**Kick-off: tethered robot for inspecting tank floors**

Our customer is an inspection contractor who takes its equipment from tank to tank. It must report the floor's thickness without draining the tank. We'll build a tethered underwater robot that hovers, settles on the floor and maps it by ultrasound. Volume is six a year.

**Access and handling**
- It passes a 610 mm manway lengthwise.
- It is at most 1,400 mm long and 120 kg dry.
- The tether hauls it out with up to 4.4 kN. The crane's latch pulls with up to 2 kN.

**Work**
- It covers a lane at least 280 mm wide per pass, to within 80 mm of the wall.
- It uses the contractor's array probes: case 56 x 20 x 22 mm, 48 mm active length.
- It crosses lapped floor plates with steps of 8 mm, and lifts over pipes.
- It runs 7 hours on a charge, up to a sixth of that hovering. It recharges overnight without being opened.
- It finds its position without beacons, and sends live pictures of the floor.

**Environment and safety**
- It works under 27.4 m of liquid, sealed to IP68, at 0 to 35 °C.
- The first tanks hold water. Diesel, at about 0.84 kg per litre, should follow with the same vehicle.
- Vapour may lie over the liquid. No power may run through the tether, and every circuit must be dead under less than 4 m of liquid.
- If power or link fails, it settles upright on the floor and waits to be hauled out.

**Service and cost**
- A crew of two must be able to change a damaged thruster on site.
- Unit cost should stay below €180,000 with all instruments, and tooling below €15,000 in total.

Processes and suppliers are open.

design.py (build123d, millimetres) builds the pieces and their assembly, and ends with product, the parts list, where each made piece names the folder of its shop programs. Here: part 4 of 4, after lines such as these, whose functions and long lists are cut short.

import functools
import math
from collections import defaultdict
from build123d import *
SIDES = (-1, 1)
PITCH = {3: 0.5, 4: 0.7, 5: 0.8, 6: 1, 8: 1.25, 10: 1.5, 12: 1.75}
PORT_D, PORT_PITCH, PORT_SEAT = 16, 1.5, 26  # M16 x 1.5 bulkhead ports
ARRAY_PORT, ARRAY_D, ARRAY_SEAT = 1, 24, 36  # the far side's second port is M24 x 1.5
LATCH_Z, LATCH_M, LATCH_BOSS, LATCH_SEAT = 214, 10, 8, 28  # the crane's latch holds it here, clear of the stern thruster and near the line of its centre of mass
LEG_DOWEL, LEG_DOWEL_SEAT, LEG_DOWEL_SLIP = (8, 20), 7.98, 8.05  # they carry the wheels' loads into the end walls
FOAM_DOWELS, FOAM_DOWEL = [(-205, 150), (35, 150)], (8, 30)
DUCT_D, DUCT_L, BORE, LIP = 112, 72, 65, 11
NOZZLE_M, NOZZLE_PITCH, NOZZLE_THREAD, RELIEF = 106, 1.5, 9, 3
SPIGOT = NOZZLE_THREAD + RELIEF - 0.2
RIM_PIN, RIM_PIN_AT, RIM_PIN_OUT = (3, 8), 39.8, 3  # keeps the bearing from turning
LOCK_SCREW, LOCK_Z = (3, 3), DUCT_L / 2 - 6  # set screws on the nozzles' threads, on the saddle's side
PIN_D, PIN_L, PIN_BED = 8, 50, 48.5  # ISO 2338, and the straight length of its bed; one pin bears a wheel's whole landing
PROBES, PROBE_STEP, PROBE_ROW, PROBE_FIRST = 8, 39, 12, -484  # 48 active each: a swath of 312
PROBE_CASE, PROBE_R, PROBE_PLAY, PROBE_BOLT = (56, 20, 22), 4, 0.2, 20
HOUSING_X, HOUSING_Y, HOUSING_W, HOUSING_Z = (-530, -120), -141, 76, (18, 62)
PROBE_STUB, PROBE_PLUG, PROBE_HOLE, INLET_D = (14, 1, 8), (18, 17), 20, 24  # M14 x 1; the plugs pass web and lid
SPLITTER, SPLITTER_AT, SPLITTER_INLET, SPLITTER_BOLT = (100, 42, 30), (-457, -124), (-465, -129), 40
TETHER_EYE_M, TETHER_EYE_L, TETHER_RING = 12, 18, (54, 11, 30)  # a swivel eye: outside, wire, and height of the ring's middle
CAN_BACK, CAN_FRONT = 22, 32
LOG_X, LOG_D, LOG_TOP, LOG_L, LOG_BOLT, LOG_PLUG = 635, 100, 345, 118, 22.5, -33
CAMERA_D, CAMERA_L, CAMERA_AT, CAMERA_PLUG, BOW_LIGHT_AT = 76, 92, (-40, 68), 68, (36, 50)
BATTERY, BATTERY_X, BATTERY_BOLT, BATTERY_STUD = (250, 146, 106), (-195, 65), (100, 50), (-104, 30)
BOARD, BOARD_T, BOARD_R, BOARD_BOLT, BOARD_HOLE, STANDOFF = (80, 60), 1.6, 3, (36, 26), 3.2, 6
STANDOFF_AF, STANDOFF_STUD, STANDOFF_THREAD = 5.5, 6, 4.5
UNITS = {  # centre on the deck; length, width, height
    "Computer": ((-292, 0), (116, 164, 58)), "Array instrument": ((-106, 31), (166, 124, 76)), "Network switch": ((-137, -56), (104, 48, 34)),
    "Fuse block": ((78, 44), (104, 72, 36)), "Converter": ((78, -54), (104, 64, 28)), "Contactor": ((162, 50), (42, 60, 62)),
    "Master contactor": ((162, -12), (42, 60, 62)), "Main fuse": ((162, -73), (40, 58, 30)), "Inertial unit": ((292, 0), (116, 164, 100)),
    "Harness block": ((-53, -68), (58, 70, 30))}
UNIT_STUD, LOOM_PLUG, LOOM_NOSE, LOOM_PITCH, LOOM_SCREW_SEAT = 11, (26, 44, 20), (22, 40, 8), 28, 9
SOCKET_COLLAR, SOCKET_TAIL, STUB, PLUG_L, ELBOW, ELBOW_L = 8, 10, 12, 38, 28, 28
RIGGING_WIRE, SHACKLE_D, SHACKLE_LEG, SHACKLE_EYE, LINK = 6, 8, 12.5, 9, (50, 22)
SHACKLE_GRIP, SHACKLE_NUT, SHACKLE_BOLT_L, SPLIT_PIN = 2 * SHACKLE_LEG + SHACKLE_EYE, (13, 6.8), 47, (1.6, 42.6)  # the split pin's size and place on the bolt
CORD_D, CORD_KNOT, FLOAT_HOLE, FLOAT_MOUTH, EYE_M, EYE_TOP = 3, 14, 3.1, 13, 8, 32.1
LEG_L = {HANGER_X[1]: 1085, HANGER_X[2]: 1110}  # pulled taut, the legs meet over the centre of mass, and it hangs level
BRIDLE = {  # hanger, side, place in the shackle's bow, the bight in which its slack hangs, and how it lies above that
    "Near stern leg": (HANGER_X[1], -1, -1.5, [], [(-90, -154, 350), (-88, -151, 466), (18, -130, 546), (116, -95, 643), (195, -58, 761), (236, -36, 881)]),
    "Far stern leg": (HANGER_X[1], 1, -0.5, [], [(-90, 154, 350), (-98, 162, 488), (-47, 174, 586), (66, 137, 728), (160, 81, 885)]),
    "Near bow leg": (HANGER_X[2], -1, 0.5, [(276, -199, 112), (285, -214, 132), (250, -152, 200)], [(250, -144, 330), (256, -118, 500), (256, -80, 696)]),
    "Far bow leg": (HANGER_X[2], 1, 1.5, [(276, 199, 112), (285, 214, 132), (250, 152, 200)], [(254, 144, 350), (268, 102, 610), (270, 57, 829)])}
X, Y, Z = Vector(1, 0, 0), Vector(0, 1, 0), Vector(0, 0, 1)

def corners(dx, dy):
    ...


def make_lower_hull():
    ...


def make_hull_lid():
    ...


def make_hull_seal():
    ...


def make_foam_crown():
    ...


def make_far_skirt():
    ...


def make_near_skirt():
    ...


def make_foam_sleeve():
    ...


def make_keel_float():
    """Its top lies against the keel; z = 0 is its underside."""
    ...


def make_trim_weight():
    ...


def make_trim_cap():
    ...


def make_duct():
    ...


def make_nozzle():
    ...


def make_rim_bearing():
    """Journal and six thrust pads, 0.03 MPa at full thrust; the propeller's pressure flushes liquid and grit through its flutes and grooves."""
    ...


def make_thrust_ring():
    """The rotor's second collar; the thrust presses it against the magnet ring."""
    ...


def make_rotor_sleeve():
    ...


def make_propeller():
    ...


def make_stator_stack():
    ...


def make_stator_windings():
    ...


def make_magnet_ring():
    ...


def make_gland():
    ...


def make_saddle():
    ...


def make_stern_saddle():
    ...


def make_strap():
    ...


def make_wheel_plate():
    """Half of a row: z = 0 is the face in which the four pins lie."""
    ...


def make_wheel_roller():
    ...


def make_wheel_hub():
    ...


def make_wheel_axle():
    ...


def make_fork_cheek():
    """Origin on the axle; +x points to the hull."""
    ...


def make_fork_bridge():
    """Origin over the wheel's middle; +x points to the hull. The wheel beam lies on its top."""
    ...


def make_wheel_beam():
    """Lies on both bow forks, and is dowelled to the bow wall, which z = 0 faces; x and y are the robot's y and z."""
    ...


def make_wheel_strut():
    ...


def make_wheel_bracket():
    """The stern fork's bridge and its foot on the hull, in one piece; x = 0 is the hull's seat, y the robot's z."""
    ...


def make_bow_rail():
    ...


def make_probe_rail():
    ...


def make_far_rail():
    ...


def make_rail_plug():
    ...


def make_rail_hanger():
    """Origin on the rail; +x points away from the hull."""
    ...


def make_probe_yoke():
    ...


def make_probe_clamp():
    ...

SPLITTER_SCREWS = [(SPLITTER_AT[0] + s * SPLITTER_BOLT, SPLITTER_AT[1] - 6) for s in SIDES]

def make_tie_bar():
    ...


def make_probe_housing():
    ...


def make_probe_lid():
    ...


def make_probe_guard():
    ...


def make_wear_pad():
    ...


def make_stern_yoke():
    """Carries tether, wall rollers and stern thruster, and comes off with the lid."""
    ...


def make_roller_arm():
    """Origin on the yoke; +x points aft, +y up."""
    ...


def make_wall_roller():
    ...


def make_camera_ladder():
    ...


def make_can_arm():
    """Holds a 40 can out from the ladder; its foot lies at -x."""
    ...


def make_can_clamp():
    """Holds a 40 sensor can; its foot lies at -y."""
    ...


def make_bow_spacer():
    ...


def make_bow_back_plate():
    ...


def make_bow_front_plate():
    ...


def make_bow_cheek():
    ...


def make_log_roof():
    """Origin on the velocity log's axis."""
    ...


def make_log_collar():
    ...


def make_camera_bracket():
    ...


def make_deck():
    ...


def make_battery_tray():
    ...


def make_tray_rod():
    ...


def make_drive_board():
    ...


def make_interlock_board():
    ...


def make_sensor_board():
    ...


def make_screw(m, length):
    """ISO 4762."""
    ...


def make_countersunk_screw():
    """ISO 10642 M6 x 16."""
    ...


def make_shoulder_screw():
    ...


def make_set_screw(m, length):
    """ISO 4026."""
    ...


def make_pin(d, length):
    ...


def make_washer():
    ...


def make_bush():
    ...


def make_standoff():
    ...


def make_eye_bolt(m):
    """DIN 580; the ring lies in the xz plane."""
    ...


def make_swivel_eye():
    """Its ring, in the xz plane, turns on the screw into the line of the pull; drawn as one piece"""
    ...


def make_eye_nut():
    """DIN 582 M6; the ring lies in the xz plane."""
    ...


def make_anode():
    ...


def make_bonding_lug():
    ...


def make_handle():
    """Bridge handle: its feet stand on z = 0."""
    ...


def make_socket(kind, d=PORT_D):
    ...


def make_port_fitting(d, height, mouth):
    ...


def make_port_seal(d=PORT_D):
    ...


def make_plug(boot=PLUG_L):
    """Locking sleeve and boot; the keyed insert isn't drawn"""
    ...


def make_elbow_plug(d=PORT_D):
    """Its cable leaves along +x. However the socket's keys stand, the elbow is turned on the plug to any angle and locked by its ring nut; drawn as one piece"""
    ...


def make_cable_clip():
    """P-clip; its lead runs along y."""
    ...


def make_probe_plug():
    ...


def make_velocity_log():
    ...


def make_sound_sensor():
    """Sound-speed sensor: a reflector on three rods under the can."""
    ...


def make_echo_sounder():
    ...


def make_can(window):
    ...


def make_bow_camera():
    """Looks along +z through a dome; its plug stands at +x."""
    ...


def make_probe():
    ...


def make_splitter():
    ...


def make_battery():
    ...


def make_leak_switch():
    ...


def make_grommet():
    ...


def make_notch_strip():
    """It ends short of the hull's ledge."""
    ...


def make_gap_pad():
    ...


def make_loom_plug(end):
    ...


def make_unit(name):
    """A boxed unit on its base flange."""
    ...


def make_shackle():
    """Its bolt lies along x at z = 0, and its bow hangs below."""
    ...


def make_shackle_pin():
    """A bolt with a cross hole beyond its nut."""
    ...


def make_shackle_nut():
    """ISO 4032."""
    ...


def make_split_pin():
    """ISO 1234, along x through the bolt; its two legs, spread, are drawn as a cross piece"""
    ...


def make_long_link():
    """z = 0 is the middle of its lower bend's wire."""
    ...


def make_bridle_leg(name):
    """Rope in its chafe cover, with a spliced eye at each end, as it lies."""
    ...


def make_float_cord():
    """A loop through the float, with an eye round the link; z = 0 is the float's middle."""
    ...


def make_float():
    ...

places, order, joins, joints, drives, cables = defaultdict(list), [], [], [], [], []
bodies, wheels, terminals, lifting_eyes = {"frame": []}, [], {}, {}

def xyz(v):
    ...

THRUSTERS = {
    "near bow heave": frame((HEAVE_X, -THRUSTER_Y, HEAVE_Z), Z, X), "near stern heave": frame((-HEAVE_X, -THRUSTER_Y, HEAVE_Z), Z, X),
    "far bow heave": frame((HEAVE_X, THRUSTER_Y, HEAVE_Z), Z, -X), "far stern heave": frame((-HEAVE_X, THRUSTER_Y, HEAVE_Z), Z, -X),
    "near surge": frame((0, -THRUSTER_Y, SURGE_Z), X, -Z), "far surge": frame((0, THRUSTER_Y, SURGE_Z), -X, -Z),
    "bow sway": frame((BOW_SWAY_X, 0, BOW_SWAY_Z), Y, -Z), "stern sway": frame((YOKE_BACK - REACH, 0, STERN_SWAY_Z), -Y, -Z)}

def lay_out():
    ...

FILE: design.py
def made(name, material, finish, **more):
    return {name: {"folder": name.lower().replace(" ", "_"), "material": material, "finish": finish, **more}}


def bought(name, what, material, finish, grams=None, *threads):
    return {name: {"bought": what, "material": material, "finish": finish} | ({"grams": grams} if grams else {}) | ({"threads": list(threads)} if threads else {})}


def thread(male, d, pitch, start, length, way=Z):
    return {"male": male, "d": d, "pitch": pitch, "from": xyz(start), "to": xyz(Vector(start) + way * length)}


def stub_thread(start, way=Z):
    return thread(True, PORT_D, PORT_PITCH, start, STUB, way)


def pieces():
    alloy, black, bright, steel, pom = "aluminium 6061-T6", "#16181b anodised aluminium", "polished aluminium", "stainless steel 316", "acetal (POM)"
    port, cap, yellow = thread(True, PORT_D, PORT_PITCH, (0, 0, 0), -SOCKET_TAIL), thread(False, PORT_D, PORT_PITCH, (0, 0, 0), STUB), "#a6d620 paint"
    array_port, array_cap = thread(True, ARRAY_D, PORT_PITCH, (0, 0, 0), -SOCKET_TAIL), thread(False, ARRAY_D, PORT_PITCH, (0, 0, 0), STUB)
    contactor = "sealed DC contactor 100 A with a mirror contact, coil 48 V 3 W", 200
    units = {"Computer": ("fanless computer with 2 TB storage, 24 V 30 W", 1250),
             "Array instrument": ("phased-array ultrasonic instrument, 16 channels for 256 multiplexed elements, 24 V 40 W", 1900),
             "Network switch": ("network switch with fibre port, 24 V 5 W", 180), "Fuse block": ("blade fuse block, buses of eight and two ways and a return bar, 80 V 100 A", 220),
             "Converter": ("DC-DC converter 36 to 75 V in, 24 V 200 W", 290), "Contactor": contactor, "Master contactor": contactor,
             "Harness block": ("surface housing with two 40-way sockets, codings A and B, 250 V 15 A a contact", 110,
                               *[thread(False, 4, PITCH[4], (s * LOOM_PITCH / 2, 0, UNITS["Harness block"][1][2] - LOOM_NOSE[2]), -10) for s in SIDES]),
             "Main fuse": ("twin bolt-down fuse holder, 100 A and 10 A, 70 V", 90), "Inertial unit": ("fibre-optic inertial navigation unit, 24 V 12 W", 2500)}
    entries = [
        *[made(name, "aluminium A356", bright) for name in ("Lower hull", "Hull lid")],
        *[made(name, "foam", yellow) for name in ("Foam crown", "Near skirt", "Far skirt")], made("Keel float", "foam", "#16181b paint"),
        made("Duct", alloy, "#7c7a48 anodised aluminium", threads=[thread(False, NOZZLE_M, NOZZLE_PITCH, (0, 0, s * DUCT_L / 2), -s * NOZZLE_THREAD) for s in SIDES]),
        made("Nozzle", pom, "#c9cdc8 plastic", threads=[thread(True, NOZZLE_M, NOZZLE_PITCH, (0, 0, -RELIEF), RELIEF - SPIGOT)]),
        made("Rim bearing", "phenolic laminate", "brown plastic"), made("Propeller", "PA12", "grey plastic"),
        *[made(name, steel, "stainless steel") for name in ("Rotor sleeve", "Thrust ring", "Strap", "Wheel axle", "Trim weight", "Trim cap")],
        made("Wheel roller", pom, "white plastic"), made("Wall roller", pom, "grey plastic"), made("Wear pad", pom, "grey plastic"), made("Probe housing", pom, "#8f9470 plastic"),
        *[made(name, alloy, black) for name in (
            "Foam sleeve", "Saddle", "Stern saddle", "Wheel plate", "Wheel hub", "Fork cheek", "Fork bridge", "Wheel strut", "Wheel bracket", "Bow rail", "Probe rail", "Far rail",
            "Rail hanger", "Probe yoke", "Probe clamp", "Tie bar", "Probe lid", "Probe guard", "Stern yoke", "Roller arm", "Camera ladder", "Can clamp", "Bow back plate",
            "Bow front plate", "Bow cheek", "Log roof", "Log collar", "Camera bracket", "Wheel beam", "Can arm")],
        *[made(name, alloy, "aluminium") for name in ("Bow spacer", "Deck", "Tray rod")], made("Battery tray", "aluminium 5052-H32", "aluminium"),
        *[made(name, "FR4", "green") for name in ("Drive board", "Interlock board", "Sensor board")], made("Rail plug", alloy, black),
        *[bought(name, "ISO4762 " + name.split()[1], steel, "stainless steel") for name in places if name.startswith("Screw M")],
        *[bought(name, what, steel, "stainless steel") for name, what in (
            ("Countersunk screw", "ISO10642 M6x16"), ("Dowel", "ISO2338 5x20"), ("Deck dowel", "ISO2338 5x10"), ("Roller pin", f"ISO2338 {PIN_D}x{PIN_L}"),
            ("Bearing pin", "ISO2338 3x8"), ("Set screw", "ISO4026 M3x3"), ("Foam dowel", "ISO2338 8x30"), ("Leg dowel", "ISO2338 8x20"),
            ("Washer", "large washer ISO 7093 M6, stainless A4"), ("Long link", "welded long link 6 x 50, stainless A4"))],
        *[bought(name, "bolt-type safety bow shackle 8 mm, jaw 16, 500 kg, with its nut and split pin, stainless A4", steel, "stainless steel", *rest) for name, *rest in (
            ("Shackle", 58), ("Shackle pin", 24, thread(True, SHACKLE_D, PITCH[SHACKLE_D], (0, 0, -SHACKLE_BOLT_L), SHACKLE_BOLT_L - SHACKLE_GRIP + 1)),
            ("Shackle nut", 5, thread(False, SHACKLE_D, PITCH[SHACKLE_D], (0, 0, 0), SHACKLE_NUT[1])), ("Split pin", 0.25))],
        bought("Cable clip", "P-clip for a cable of 6, 12 wide, for an M6 screw", "PA66", "black plastic", 0.9),
        bought("Shoulder screw", "shoulder screw 8 x 30, M6, ISO 7379, stainless A4", steel, "stainless steel", 19, thread(True, 6, 1, (0, 0, -2.6), -8.4)),
        bought("Lifting eye", "eye bolt DIN580 M8, 140 kg, stainless A2", "stainless steel 304", "stainless steel", 47, thread(True, 8, 1.25, (0, 0, 0), -13)),
        bought("Latch eye", "eye bolt DIN580 M10, 230 kg, stainless A2", "stainless steel 304", "stainless steel", 92, thread(True, LATCH_M, PITCH[LATCH_M], (0, 0, 0), -17)),
        bought("Tether eye", "swivel eye bolt M12, 500 kg in any direction, stainless", steel, "stainless steel", 180,
               thread(True, TETHER_EYE_M, PITCH[TETHER_EYE_M], (0, 0, 0), -TETHER_EYE_L)),
        bought("Hoisting eye", "eye nut DIN 582 M6, 75 kg, stainless A2", "stainless steel 304", "stainless steel", 42, thread(False, 6, PITCH[6], (0, 0, 0), 8.5)),
        bought("Anode", "zinc disc anode 40 x 12, for an M6 screw", "zinc", "zinc", 92), bought("Bonding lug", "crimp ring terminal M6, 2.5 mm2, tinned", "copper", "nickel", 2),
        bought("Standoff", "male-female hexagon standoff M3 x 6 + 6, 5.5 across flats, brass", "brass", "brass", 1.41,
               thread(True, 3, 0.5, (0, 0, -0.75), 0.75 - STANDOFF_STUD), thread(False, 3, 0.5, (0, 0, STANDOFF), -STANDOFF_THREAD)),
        bought("Wheel bush", "flanged plain bush 10 x 12 x 10, flange 18, acetal, for running under water", "acetal", "dark grey plastic", 0.65),
        bought("Hull seal", "O-ring 605 x 3.53, FKM", "rubber FKM", "black rubber", 34), bought("Port seal", "O-ring 18 x 1.5, FKM", "rubber FKM", "black rubber", 0.2),
        bought("Array seal", "O-ring 26 x 1.5, FKM", "rubber FKM", "black rubber", 0.3),
        bought("Gap pad", "self-adhesive thermal gap pad 24 x 44 x 7, squeezed to 6", "silicone", "pink rubber", 16), bought("Handle", "bridge handle, 116 between holes, M8", "PA6-GF30", "black plastic", 85),
        bought("Float", "net float 70, with a cross hole", "foam", yellow, 35), bought("Float cord", "braided cord 3 mm", "polyester cord", "black plastic", 3),
        *[bought(name, f"braided HMPE rope 4 mm, breaks at 15 kN, in a 6 mm cover, two spliced eyes {LEG_L[x]} apart, {name.lower()}", "HMPE rope", "white plastic", 24)
          for name, (x, *_) in BRIDLE.items()],
        *[bought(name, "frameless rim motor 104 x 25, bore 73, 16 poles, potted, 48 V 7 A, 0.68 N m at 3600 rpm", *rest) for name, *rest in (
            ("Stator stack", "laminated silicon steel", "steel", 400), ("Stator windings", "copper, potted", "copper", 170), ("Magnet ring", "steel ring with neodymium magnets, potted", "nickel", 250))],
        bought("Lead gland", "potted cable gland M10 x 1, cable 6", steel, "black rubber", 9, thread(True, 10, 1, (0, 0, 0), -4.5)),
        *[bought(name, what, steel, "stainless steel", 45, port, stub_thread((0, 0, SOCKET_COLLAR))) for name, what in (
            ("Bulkhead socket", "wet-mate bulkhead socket M16 x 1.5, key A, 3 contacts, 300 V 15 A"), ("Sensor socket", "wet-mate bulkhead socket M16 x 1.5, key B, 4 contacts, 300 V 5 A"),
            ("Charge socket", "wet-mate bulkhead socket M16 x 1.5, key C, 3 contacts, 300 V 15 A"), ("Fibre socket", "sealed optical bulkhead socket M16 x 1.5, key D, one single-mode ferrule"))],
        bought("Array socket", "sealed hybrid bulkhead socket M24 x 1.5, 16 micro-coaxial and 6 plain contacts", steel, "stainless steel", 95, array_port,
               thread(True, ARRAY_D, PORT_PITCH, (0, 0, SOCKET_COLLAR), STUB)),
        bought("Array plug", "sealed hybrid cable plug with an indexable elbow, 16 micro-coaxial and 6 plain contacts", "acetal", "black plastic", 40, array_cap),
        bought("Fibre plug", "sealed optical cable plug, key D, one single-mode ferrule", "acetal", "black plastic", 20, cap),
        bought("Probe plug", "sealed micro plug M14 x 1, angled, 32 contacts and screen", "acetal", "black plastic", 6, thread(False, *PROBE_STUB[:2], (0, 0, 0), PROBE_STUB[2])),
        *[bought(name, f"40-way plug, coding {code}, for a centre jack screw, 250 V 15 A a contact", "PBT-GF30", "grey plastic", 45)
          for name, code in (("Stern loom plug", "A"), ("Bow loom plug", "B"))],
        bought("Sensor plug", "wet-mate cable plug, straight, key B, 4 contacts, 300 V 5 A", "acetal", "black plastic", 18, cap),
        bought("Sensor elbow plug", "wet-mate cable plug with an indexable elbow, key B, 4 contacts, 300 V 5 A", "acetal", "black plastic", 22, cap),
        bought("Cable plug", "wet-mate cable plug, straight, key A, 3 contacts, 300 V 15 A", "acetal", "black plastic", 18, cap),
        bought("Elbow plug", "wet-mate cable plug with an indexable elbow, key A, 3 contacts, 300 V 15 A", "acetal", "black plastic", 22, cap),
        bought("Socket cap", "sealing cap for a wet-mate socket", "acetal", "black plastic", 8, cap),
        *[bought(name, what + ", M16 x 1.5", steel, "stainless steel", grams, port) for name, what, grams in (
            ("Pressure switch", "pressure switch with a sealed reference, closes 0.45 bar above the atmosphere, 60 V 1 A", 90), ("Depth sensor", "pressure transmitter 0 to 4 bar, 24 V", 80),
            ("Purge valve", "nitrogen fill valve with cap", 60), ("Relief valve", "relief valve 1 bar", 55),
            ("Purge switch", "absolute pressure switch, open to the hull's gas, closes above 1.4 bar, 60 V 1 A", 70))],
        bought("Velocity log", "Doppler velocity log 1 MHz, four beams, 24 V 2 W", "acetal", "grey plastic", 1300, stub_thread((LOG_PLUG, 0, 12)),
               *[thread(False, 5, PITCH[5], (*p, 0), -11) for p in corners(LOG_BOLT, LOG_BOLT)]),
        bought("Sound speed sensor", "sound-speed sensor, 50 mm path, 24 V 0.3 W", "titanium", "stainless steel", 480, stub_thread((0, 0, 28))),
        bought("Echo sounder", "echo sounder 500 kHz, 24 V 2 W", "acetal", "black plastic", 300, stub_thread((0, 0, 42))),
        bought("Bow camera", "underwater camera 1080p with dome port, 24 V 4 W", "aluminium", "#b4b8ac paint", 650, stub_thread((CAMERA_D / 2 + 2, 0, CAMERA_PLUG), X)),
        bought("Probe camera", "underwater camera 1080p, 24 V 3 W", "aluminium", black, 140, stub_thread((0, 0, CAN_BACK))),
        bought("Light", "underwater LED light 24 V 10 W", "aluminium", black, 130, stub_thread((0, 0, CAN_BACK))),
        bought("Array probe", "immersion phased-array probe, 32 elements, 10 MHz, pitch 1.5", steel, "stainless steel", 85, thread(True, *PROBE_STUB[:2], (0, 0, 0), PROBE_STUB[2]),
               *[thread(False, 3, PITCH[3], (s * PROBE_BOLT, 0, 0), -8) for s in SIDES]),
        bought("Splitter", "potted probe multiplexer, 8 x 32 elements to 16 channels, 24 V 3 W", "aluminium", "#b4b8ac paint", 260,
               *[thread(False, 4, PITCH[4], (x - SPLITTER_AT[0], y - SPLITTER_AT[1], 0), 9) for x, y in SPLITTER_SCREWS]),
        bought("Battery module", "lithium-ion battery module 25.2 V 45 Ah in a metal case, with protection board and thermistors", "aluminium", "blue paint", 8200,
               *[thread(False, 6, PITCH[6], (*p, 0), 12) for p in corners(*BATTERY_BOLT)]),
        bought("Leak switch", "float switch with reed contact and a brass insert, opens when wet, 100 V 0.5 A", "PP", "red plastic", 8, thread(False, 4, PITCH[4], (0, 0, 0), -9)),
        bought("Grommet strip", "U-section edge strip for 6 plate, 355 long", "rubber EPDM", "black rubber", 6),
        bought("Notch strip", "self-adhesive U-section edge strip for 6 plate, 135 long", "rubber EPDM", "black rubber", 2),
        *[bought(name, what, "aluminium", "dark grey paint", *rest) for name, (what, *rest) in units.items()]]
    return {name: entry for one in entries for name, entry in one.items()}


def copies(name, piece):
    return [piece.moved(place) for place in places[name]]


if __name__ == "__main__":
    lay_out()
    assembly = Compound(children=[
        *copies("Lower hull", make_lower_hull()),  # Lower hull
        *copies("Dowel", make_pin(5, 20)),  # Dowel
        *copies("Leg dowel", make_pin(*LEG_DOWEL)),  # Leg dowel
        *copies("Port seal", make_port_seal()),  # Port seal
        *copies("Bulkhead socket", make_socket("motor")),  # Bulkhead socket
        *copies("Sensor socket", make_socket("sensor")),  # Sensor socket
        *copies("Charge socket", make_socket("charge")),  # Charge socket
        *copies("Fibre socket", make_socket("fibre")),  # Fibre socket
        *copies("Array seal", make_port_seal(ARRAY_D)),  # Array seal
        *copies("Array socket", make_socket("array", ARRAY_D)),  # Array socket
        *copies("Purge valve", make_port_fitting(14, 20, 4)),  # Purge valve
        *copies("Relief valve", make_port_fitting(19, 14, 3)),  # Relief valve
        *copies("Pressure switch", make_port_fitting(22, 26, 5)),  # Pressure switch
        *copies("Depth sensor", make_port_fitting(20, 22, 8)),  # Depth sensor
        *copies("Purge switch", make_port_fitting(22, 16, 6)),  # Purge switch
        *copies("Latch eye", make_eye_bolt(LATCH_M)),  # Latch eye
        *copies("Bonding lug", make_bonding_lug()),  # Bonding lug
        *copies("Anode", make_anode()),  # Anode
        *copies("Deck", make_deck()),  # Deck
        *copies("Grommet strip", make_grommet()),  # Grommet strip
        *copies("Notch strip", make_notch_strip()),  # Notch strip
        *copies("Hoisting eye", make_eye_nut()),  # Hoisting eye
        *copies("Standoff", make_standoff()),  # Standoff
        *copies("Gap pad", make_gap_pad()),  # Gap pad
        *copies("Drive board", make_drive_board()),  # Drive board
        *copies("Interlock board", make_interlock_board()),  # Interlock board
        *copies("Sensor board", make_sensor_board()),  # Sensor board
        *copies("Tray rod", make_tray_rod()),  # Tray rod
        *copies("Countersunk screw", make_countersunk_screw()),  # Countersunk screw
        *copies("Battery tray", make_battery_tray()),  # Battery tray
        *copies("Battery module", make_battery()),  # Battery module
        *copies("Washer", make_washer()),  # Washer
        *copies("Leak switch", make_leak_switch()),  # Leak switch
        *copies("Deck dowel", make_pin(5, 10)),  # Deck dowel
        *copies("Computer", make_unit("Computer")),  # Computer
        *copies("Array instrument", make_unit("Array instrument")),  # Array instrument
        *copies("Network switch", make_unit("Network switch")),  # Network switch
        *copies("Fuse block", make_unit("Fuse block")),  # Fuse block
        *copies("Converter", make_unit("Converter")),  # Converter
        *copies("Contactor", make_unit("Contactor")),  # Contactor
        *copies("Master contactor", make_unit("Master contactor")),  # Master contactor
        *copies("Main fuse", make_unit("Main fuse")),  # Main fuse
        *copies("Inertial unit", make_unit("Inertial unit")),  # Inertial unit
        *copies("Harness block", make_unit("Harness block")),  # Harness block
        *copies("Stern loom plug", make_loom_plug(-1)),  # Stern loom plug
        *copies("Bow loom plug", make_loom_plug(1)),  # Bow loom plug
        *copies("Hull seal", make_hull_seal()),  # Hull seal
        *copies("Hull lid", make_hull_lid()),  # Hull lid
        *copies("Handle", make_handle()),  # Handle
        *copies("Wheel beam", make_wheel_beam()),  # Wheel beam
        *copies("Wheel hub", make_wheel_hub()),  # Wheel hub
        *copies("Wheel bush", make_bush()),  # Wheel bush
        *copies("Wheel plate", make_wheel_plate()),  # Wheel plate
        *copies("Wheel roller", make_wheel_roller()),  # Wheel roller
        *copies("Roller pin", make_pin(PIN_D, PIN_L)),  # Roller pin
        *copies("Fork bridge", make_fork_bridge()),  # Fork bridge
        *copies("Fork cheek", make_fork_cheek()),  # Fork cheek
        *copies("Wheel axle", make_wheel_axle()),  # Wheel axle
        *copies("Wheel strut", make_wheel_strut()),  # Wheel strut
        *copies("Rail hanger", make_rail_hanger()),  # Rail hanger
        *copies("Bow rail", make_bow_rail()),  # Bow rail
        *copies("Rail plug", make_rail_plug()),  # Rail plug
        *copies("Lifting eye", make_eye_bolt(EYE_M)),  # Lifting eye
        *copies("Wheel bracket", make_wheel_bracket()),  # Wheel bracket
        *copies("Far rail", make_far_rail()),  # Far rail
        *copies("Trim cap", make_trim_cap()),  # Trim cap
        *copies("Trim weight", make_trim_weight()),  # Trim weight
        *copies("Keel float", make_keel_float()),  # Keel float
        *copies("Probe housing", make_probe_housing()),  # Probe housing
        *copies("Array probe", make_probe()),  # Array probe
        *copies("Probe plug", make_probe_plug()),  # Probe plug
        *copies("Probe lid", make_probe_lid()),  # Probe lid
        *copies("Splitter", make_splitter()),  # Splitter

        *copies("Probe yoke", make_probe_yoke()),  # Probe yoke
        *copies("Probe clamp", make_probe_clamp()),  # Probe clamp
        *copies("Tie bar", make_tie_bar()),  # Tie bar
        *copies("Probe guard", make_probe_guard()),  # Probe guard
        *copies("Wear pad", make_wear_pad()),  # Wear pad
        *copies("Probe rail", make_probe_rail()),  # Probe rail
        *copies("Stern yoke", make_stern_yoke()),  # Stern yoke
        *copies("Roller arm", make_roller_arm()),  # Roller arm
        *copies("Wall roller", make_wall_roller()),  # Wall roller
        *copies("Shoulder screw", make_shoulder_screw()),  # Shoulder screw
        *copies("Tether eye", make_swivel_eye()),  # Tether eye
        *copies("Stern saddle", make_stern_saddle()),  # Stern saddle
        *copies("Saddle", make_saddle()),  # Saddle
        *copies("Duct", make_duct()),  # Duct
        *copies("Stator stack", make_stator_stack()),  # Stator stack
        *copies("Stator windings", make_stator_windings()),  # Stator windings
        *copies("Lead gland", make_gland()),  # Lead gland
        *copies("Rotor sleeve", make_rotor_sleeve()),  # Rotor sleeve
        *copies("Magnet ring", make_magnet_ring()),  # Magnet ring
        *copies("Thrust ring", make_thrust_ring()),  # Thrust ring
        *copies("Propeller", make_propeller()),  # Propeller
        *copies("Nozzle", make_nozzle()),  # Nozzle
        *copies("Bearing pin", make_pin(*RIM_PIN)),  # Bearing pin
        *copies("Rim bearing", make_rim_bearing()),  # Rim bearing
        *copies("Set screw", make_set_screw(*LOCK_SCREW)),  # Set screw
        *copies("Strap", make_strap()),  # Strap
        *copies("Camera ladder", make_camera_ladder()),  # Camera ladder
        *copies("Can arm", make_can_arm()),  # Can arm
        *copies("Can clamp", make_can_clamp()),  # Can clamp
        *copies("Probe camera", make_can(20)),  # Probe camera
        *copies("Light", make_can(30)),  # Light
        *copies("Elbow plug", make_elbow_plug()),  # Elbow plug
        *copies("Camera bracket", make_camera_bracket()),  # Camera bracket
        *copies("Bow camera", make_bow_camera()),  # Bow camera
        *copies("Bow spacer", make_bow_spacer()),  # Bow spacer
        *copies("Bow back plate", make_bow_back_plate()),  # Bow back plate
        *copies("Bow front plate", make_bow_front_plate()),  # Bow front plate
        *copies("Log collar", make_log_collar()),  # Log collar
        *copies("Velocity log", make_velocity_log()),  # Velocity log
        *copies("Log roof", make_log_roof()),  # Log roof
        *copies("Bow cheek", make_bow_cheek()),  # Bow cheek
        *copies("Sound speed sensor", make_sound_sensor()),  # Sound speed sensor
        *copies("Echo sounder", make_echo_sounder()),  # Echo sounder
        *copies("Cable plug", make_plug()),  # Cable plug
        *copies("Sensor plug", make_plug()),  # Sensor plug
        *copies("Sensor elbow plug", make_elbow_plug()),  # Sensor elbow plug
        *copies("Fibre plug", make_plug()),  # Fibre plug
        *copies("Array plug", make_elbow_plug(ARRAY_D)),  # Array plug
        *copies("Socket cap", make_plug(20)),  # Socket cap
        *copies("Cable clip", make_cable_clip()),  # Cable clip
        *copies("Foam crown", make_foam_crown()),  # Foam crown
        *copies("Foam dowel", make_pin(*FOAM_DOWEL)),  # Foam dowel
        *copies("Near skirt", make_near_skirt()),  # Near skirt
        *copies("Far skirt", make_far_skirt()),  # Far skirt
        *copies("Foam sleeve", make_foam_sleeve()),  # Foam sleeve
        *copies("Shackle", make_shackle()),  # Shackle
        *copies("Long link", make_long_link()),  # Long link
        *copies("Shackle pin", make_shackle_pin()),  # Shackle pin
        *copies("Shackle nut", make_shackle_nut()),  # Shackle nut
        *copies("Split pin", make_split_pin()),  # Split pin
        *copies("Near stern leg", make_bridle_leg("Near stern leg")),  # Near stern leg
        *copies("Far stern leg", make_bridle_leg("Far stern leg")),  # Far stern leg
        *copies("Near bow leg", make_bridle_leg("Near bow leg")),  # Near bow leg
        *copies("Far bow leg", make_bridle_leg("Far bow leg")),  # Far bow leg
        *copies("Float", make_float()),  # Float
        *copies("Float cord", make_float_cord()),  # Float cord
        *copies("Screw M3x5", make_screw(3, 5)),  # Screw M3x5
        *copies("Screw M3x12", make_screw(3, 12)),  # Screw M3x12
        *copies("Screw M4x10", make_screw(4, 10)),  # Screw M4x10
        *copies("Screw M4x25", make_screw(4, 25)),  # Screw M4x25
        *copies("Screw M5x16", make_screw(5, 16)),  # Screw M5x16
        *copies("Screw M5x20", make_screw(5, 20)),  # Screw M5x20
        *copies("Screw M5x25", make_screw(5, 25)),  # Screw M5x25
        *copies("Screw M5x30", make_screw(5, 30)),  # Screw M5x30
        *copies("Screw M5x50", make_screw(5, 50)),  # Screw M5x50
        *copies("Screw M6x10", make_screw(6, 10)),  # Screw M6x10
        *copies("Screw M6x12", make_screw(6, 12)),  # Screw M6x12
        *copies("Screw M6x16", make_screw(6, 16)),  # Screw M6x16
        *copies("Screw M6x18", make_screw(6, 18)),  # Screw M6x18
        *copies("Screw M6x20", make_screw(6, 20)),  # Screw M6x20
        *copies("Screw M6x25", make_screw(6, 25)),  # Screw M6x25
        *copies("Screw M6x30", make_screw(6, 30)),  # Screw M6x30
        *copies("Screw M6x35", make_screw(6, 35)),  # Screw M6x35
        *copies("Screw M6x45", make_screw(6, 45)),  # Screw M6x45
        *copies("Screw M6x50", make_screw(6, 50)),  # Screw M6x50
        *copies("Screw M8x25", make_screw(8, 25)),  # Screw M8x25
        *copies("Screw M8x35", make_screw(8, 35)),  # Screw M8x35
    ])

    SWAY, HEAVE = ("bow sway", "stern sway"), list(THRUSTERS)[:4]
    product = {
        "name": "Hovering tank-floor inspection robot",
        "yearly": 6,
        "pieces": pieces(),
        "bodies": bodies,
        "joins": joins,
        "joints": joints,
        "drives": drives,
        "tools": [{"on": "Probe housing-1", "at": [PROBE_FIRST + 3.5 * PROBE_STEP, HOUSING_Y, HOUSING_Z[0]], "payload_kg": 1}],
        "rolls": {"along": [0, 1, 0], "wheels": wheels},
        # Supply rails
        #   50 V, 60 A at full thrust: two battery modules in series > main fuse 100 A > master contactor > contactor > the fuse block's drive bus,
        #     and back by its return bar, in 16 mm2 cable.
        #   50 V, 7 A each (14 A peak): drive bus, 15 A > a drive board for each thruster > loom > socket, key A > three phases to the stator; sensorless, no brakes.
        #   24 V, 8 A: master contactor > the fuse block's second bus > converter > computer, array instrument with its multiplexer, network switch, inertial unit,
        #     and the sensor board, which fuses velocity log, sound-speed sensor, echo sounder, depth sensor, two cameras and two lights (key B).
        #   50 V, 0.17 A: the main fuse holder's 10 A way > interlock board > both pressure switches, purge switch, leak switch and thermostat in series > both contactors' coils.
        #     Once purged, the hull is filled to 1.6 bar absolute at 20 C, which is 1.49 at 0 C and 1.87 at 70 C. The purge switch closes above 1.4:
        #     plain air, even if shut in at -10 C, has only 1.32 when the thermostat opens at 70 C.
        #     The master coil is fed through a relay that holds itself in. A leak, heat, or the operator's off command, at which the computer opens a contact,
        #     drops it and takes the battery off both buses. It stays out until the robot has been hauled above 4.6 m and lowered again.
        #     The drives' coil also needs the computer's run signal, and the heartbeat that comes down the fibre through the stop button on the operator's console.
        #     A stop, a broken fibre or a hung computer cuts the drives and leaves 24 V and the link on.
        #     The heartbeat's relay charges the drive bus through 62 ohms for a second before the run signal; the computer reads both mirror contacts.
        #   58.8 V, 4 A to charge: capped socket, key C > fuse and diodes on the interlock board > the same 10 A way and the return bar. The deck lead's
        #     third contact closes the master contactor alone, for checks and for reading the scans.
        # Data: CAN from the computer through all drive boards, ended by 120 ohms in the last plug; 256 elements > splitter, which switches them onto 16 coaxial lines
        #   > array socket > instrument > switch > optical socket > the tether's fibre. The tether carries no power; its armour earths the hull to the tank.
        "cables": cables,
        "order": order,
        "show": [{"move": {name: 1080 for name in HEAVE}, "seconds": 1},
                 {"move": {"roll": 500, "bow sway": 2160, "stern sway": -2160}, "seconds": 2, "steady": True},
                 {"move": {"near surge": 1080, "far surge": -1080}, "seconds": 1},
                 {"move": {"roll": 0, **{name: 0 for name in SWAY}, **{name: 3240 for name in HEAVE}}, "seconds": 2, "steady": True}],
        # The 2.7 bar of 27.4 m press on the hull from outside, not from inside
        "spec": {"size": [1277, None, None], "grams": 120000, "volts": 50, "ip": 68, "depth_m": 27.4, "run_hours": 7,
                 "loads": [{"on": "Tether eye-1", "newtons": 4400, "way": [-1, 0, 0]}, {"on": "Latch eye-1", "newtons": 2000, "way": [-1, 0, 0]},
                           {"in": "Lower hull-1", "bar": 2.7}]},
    }
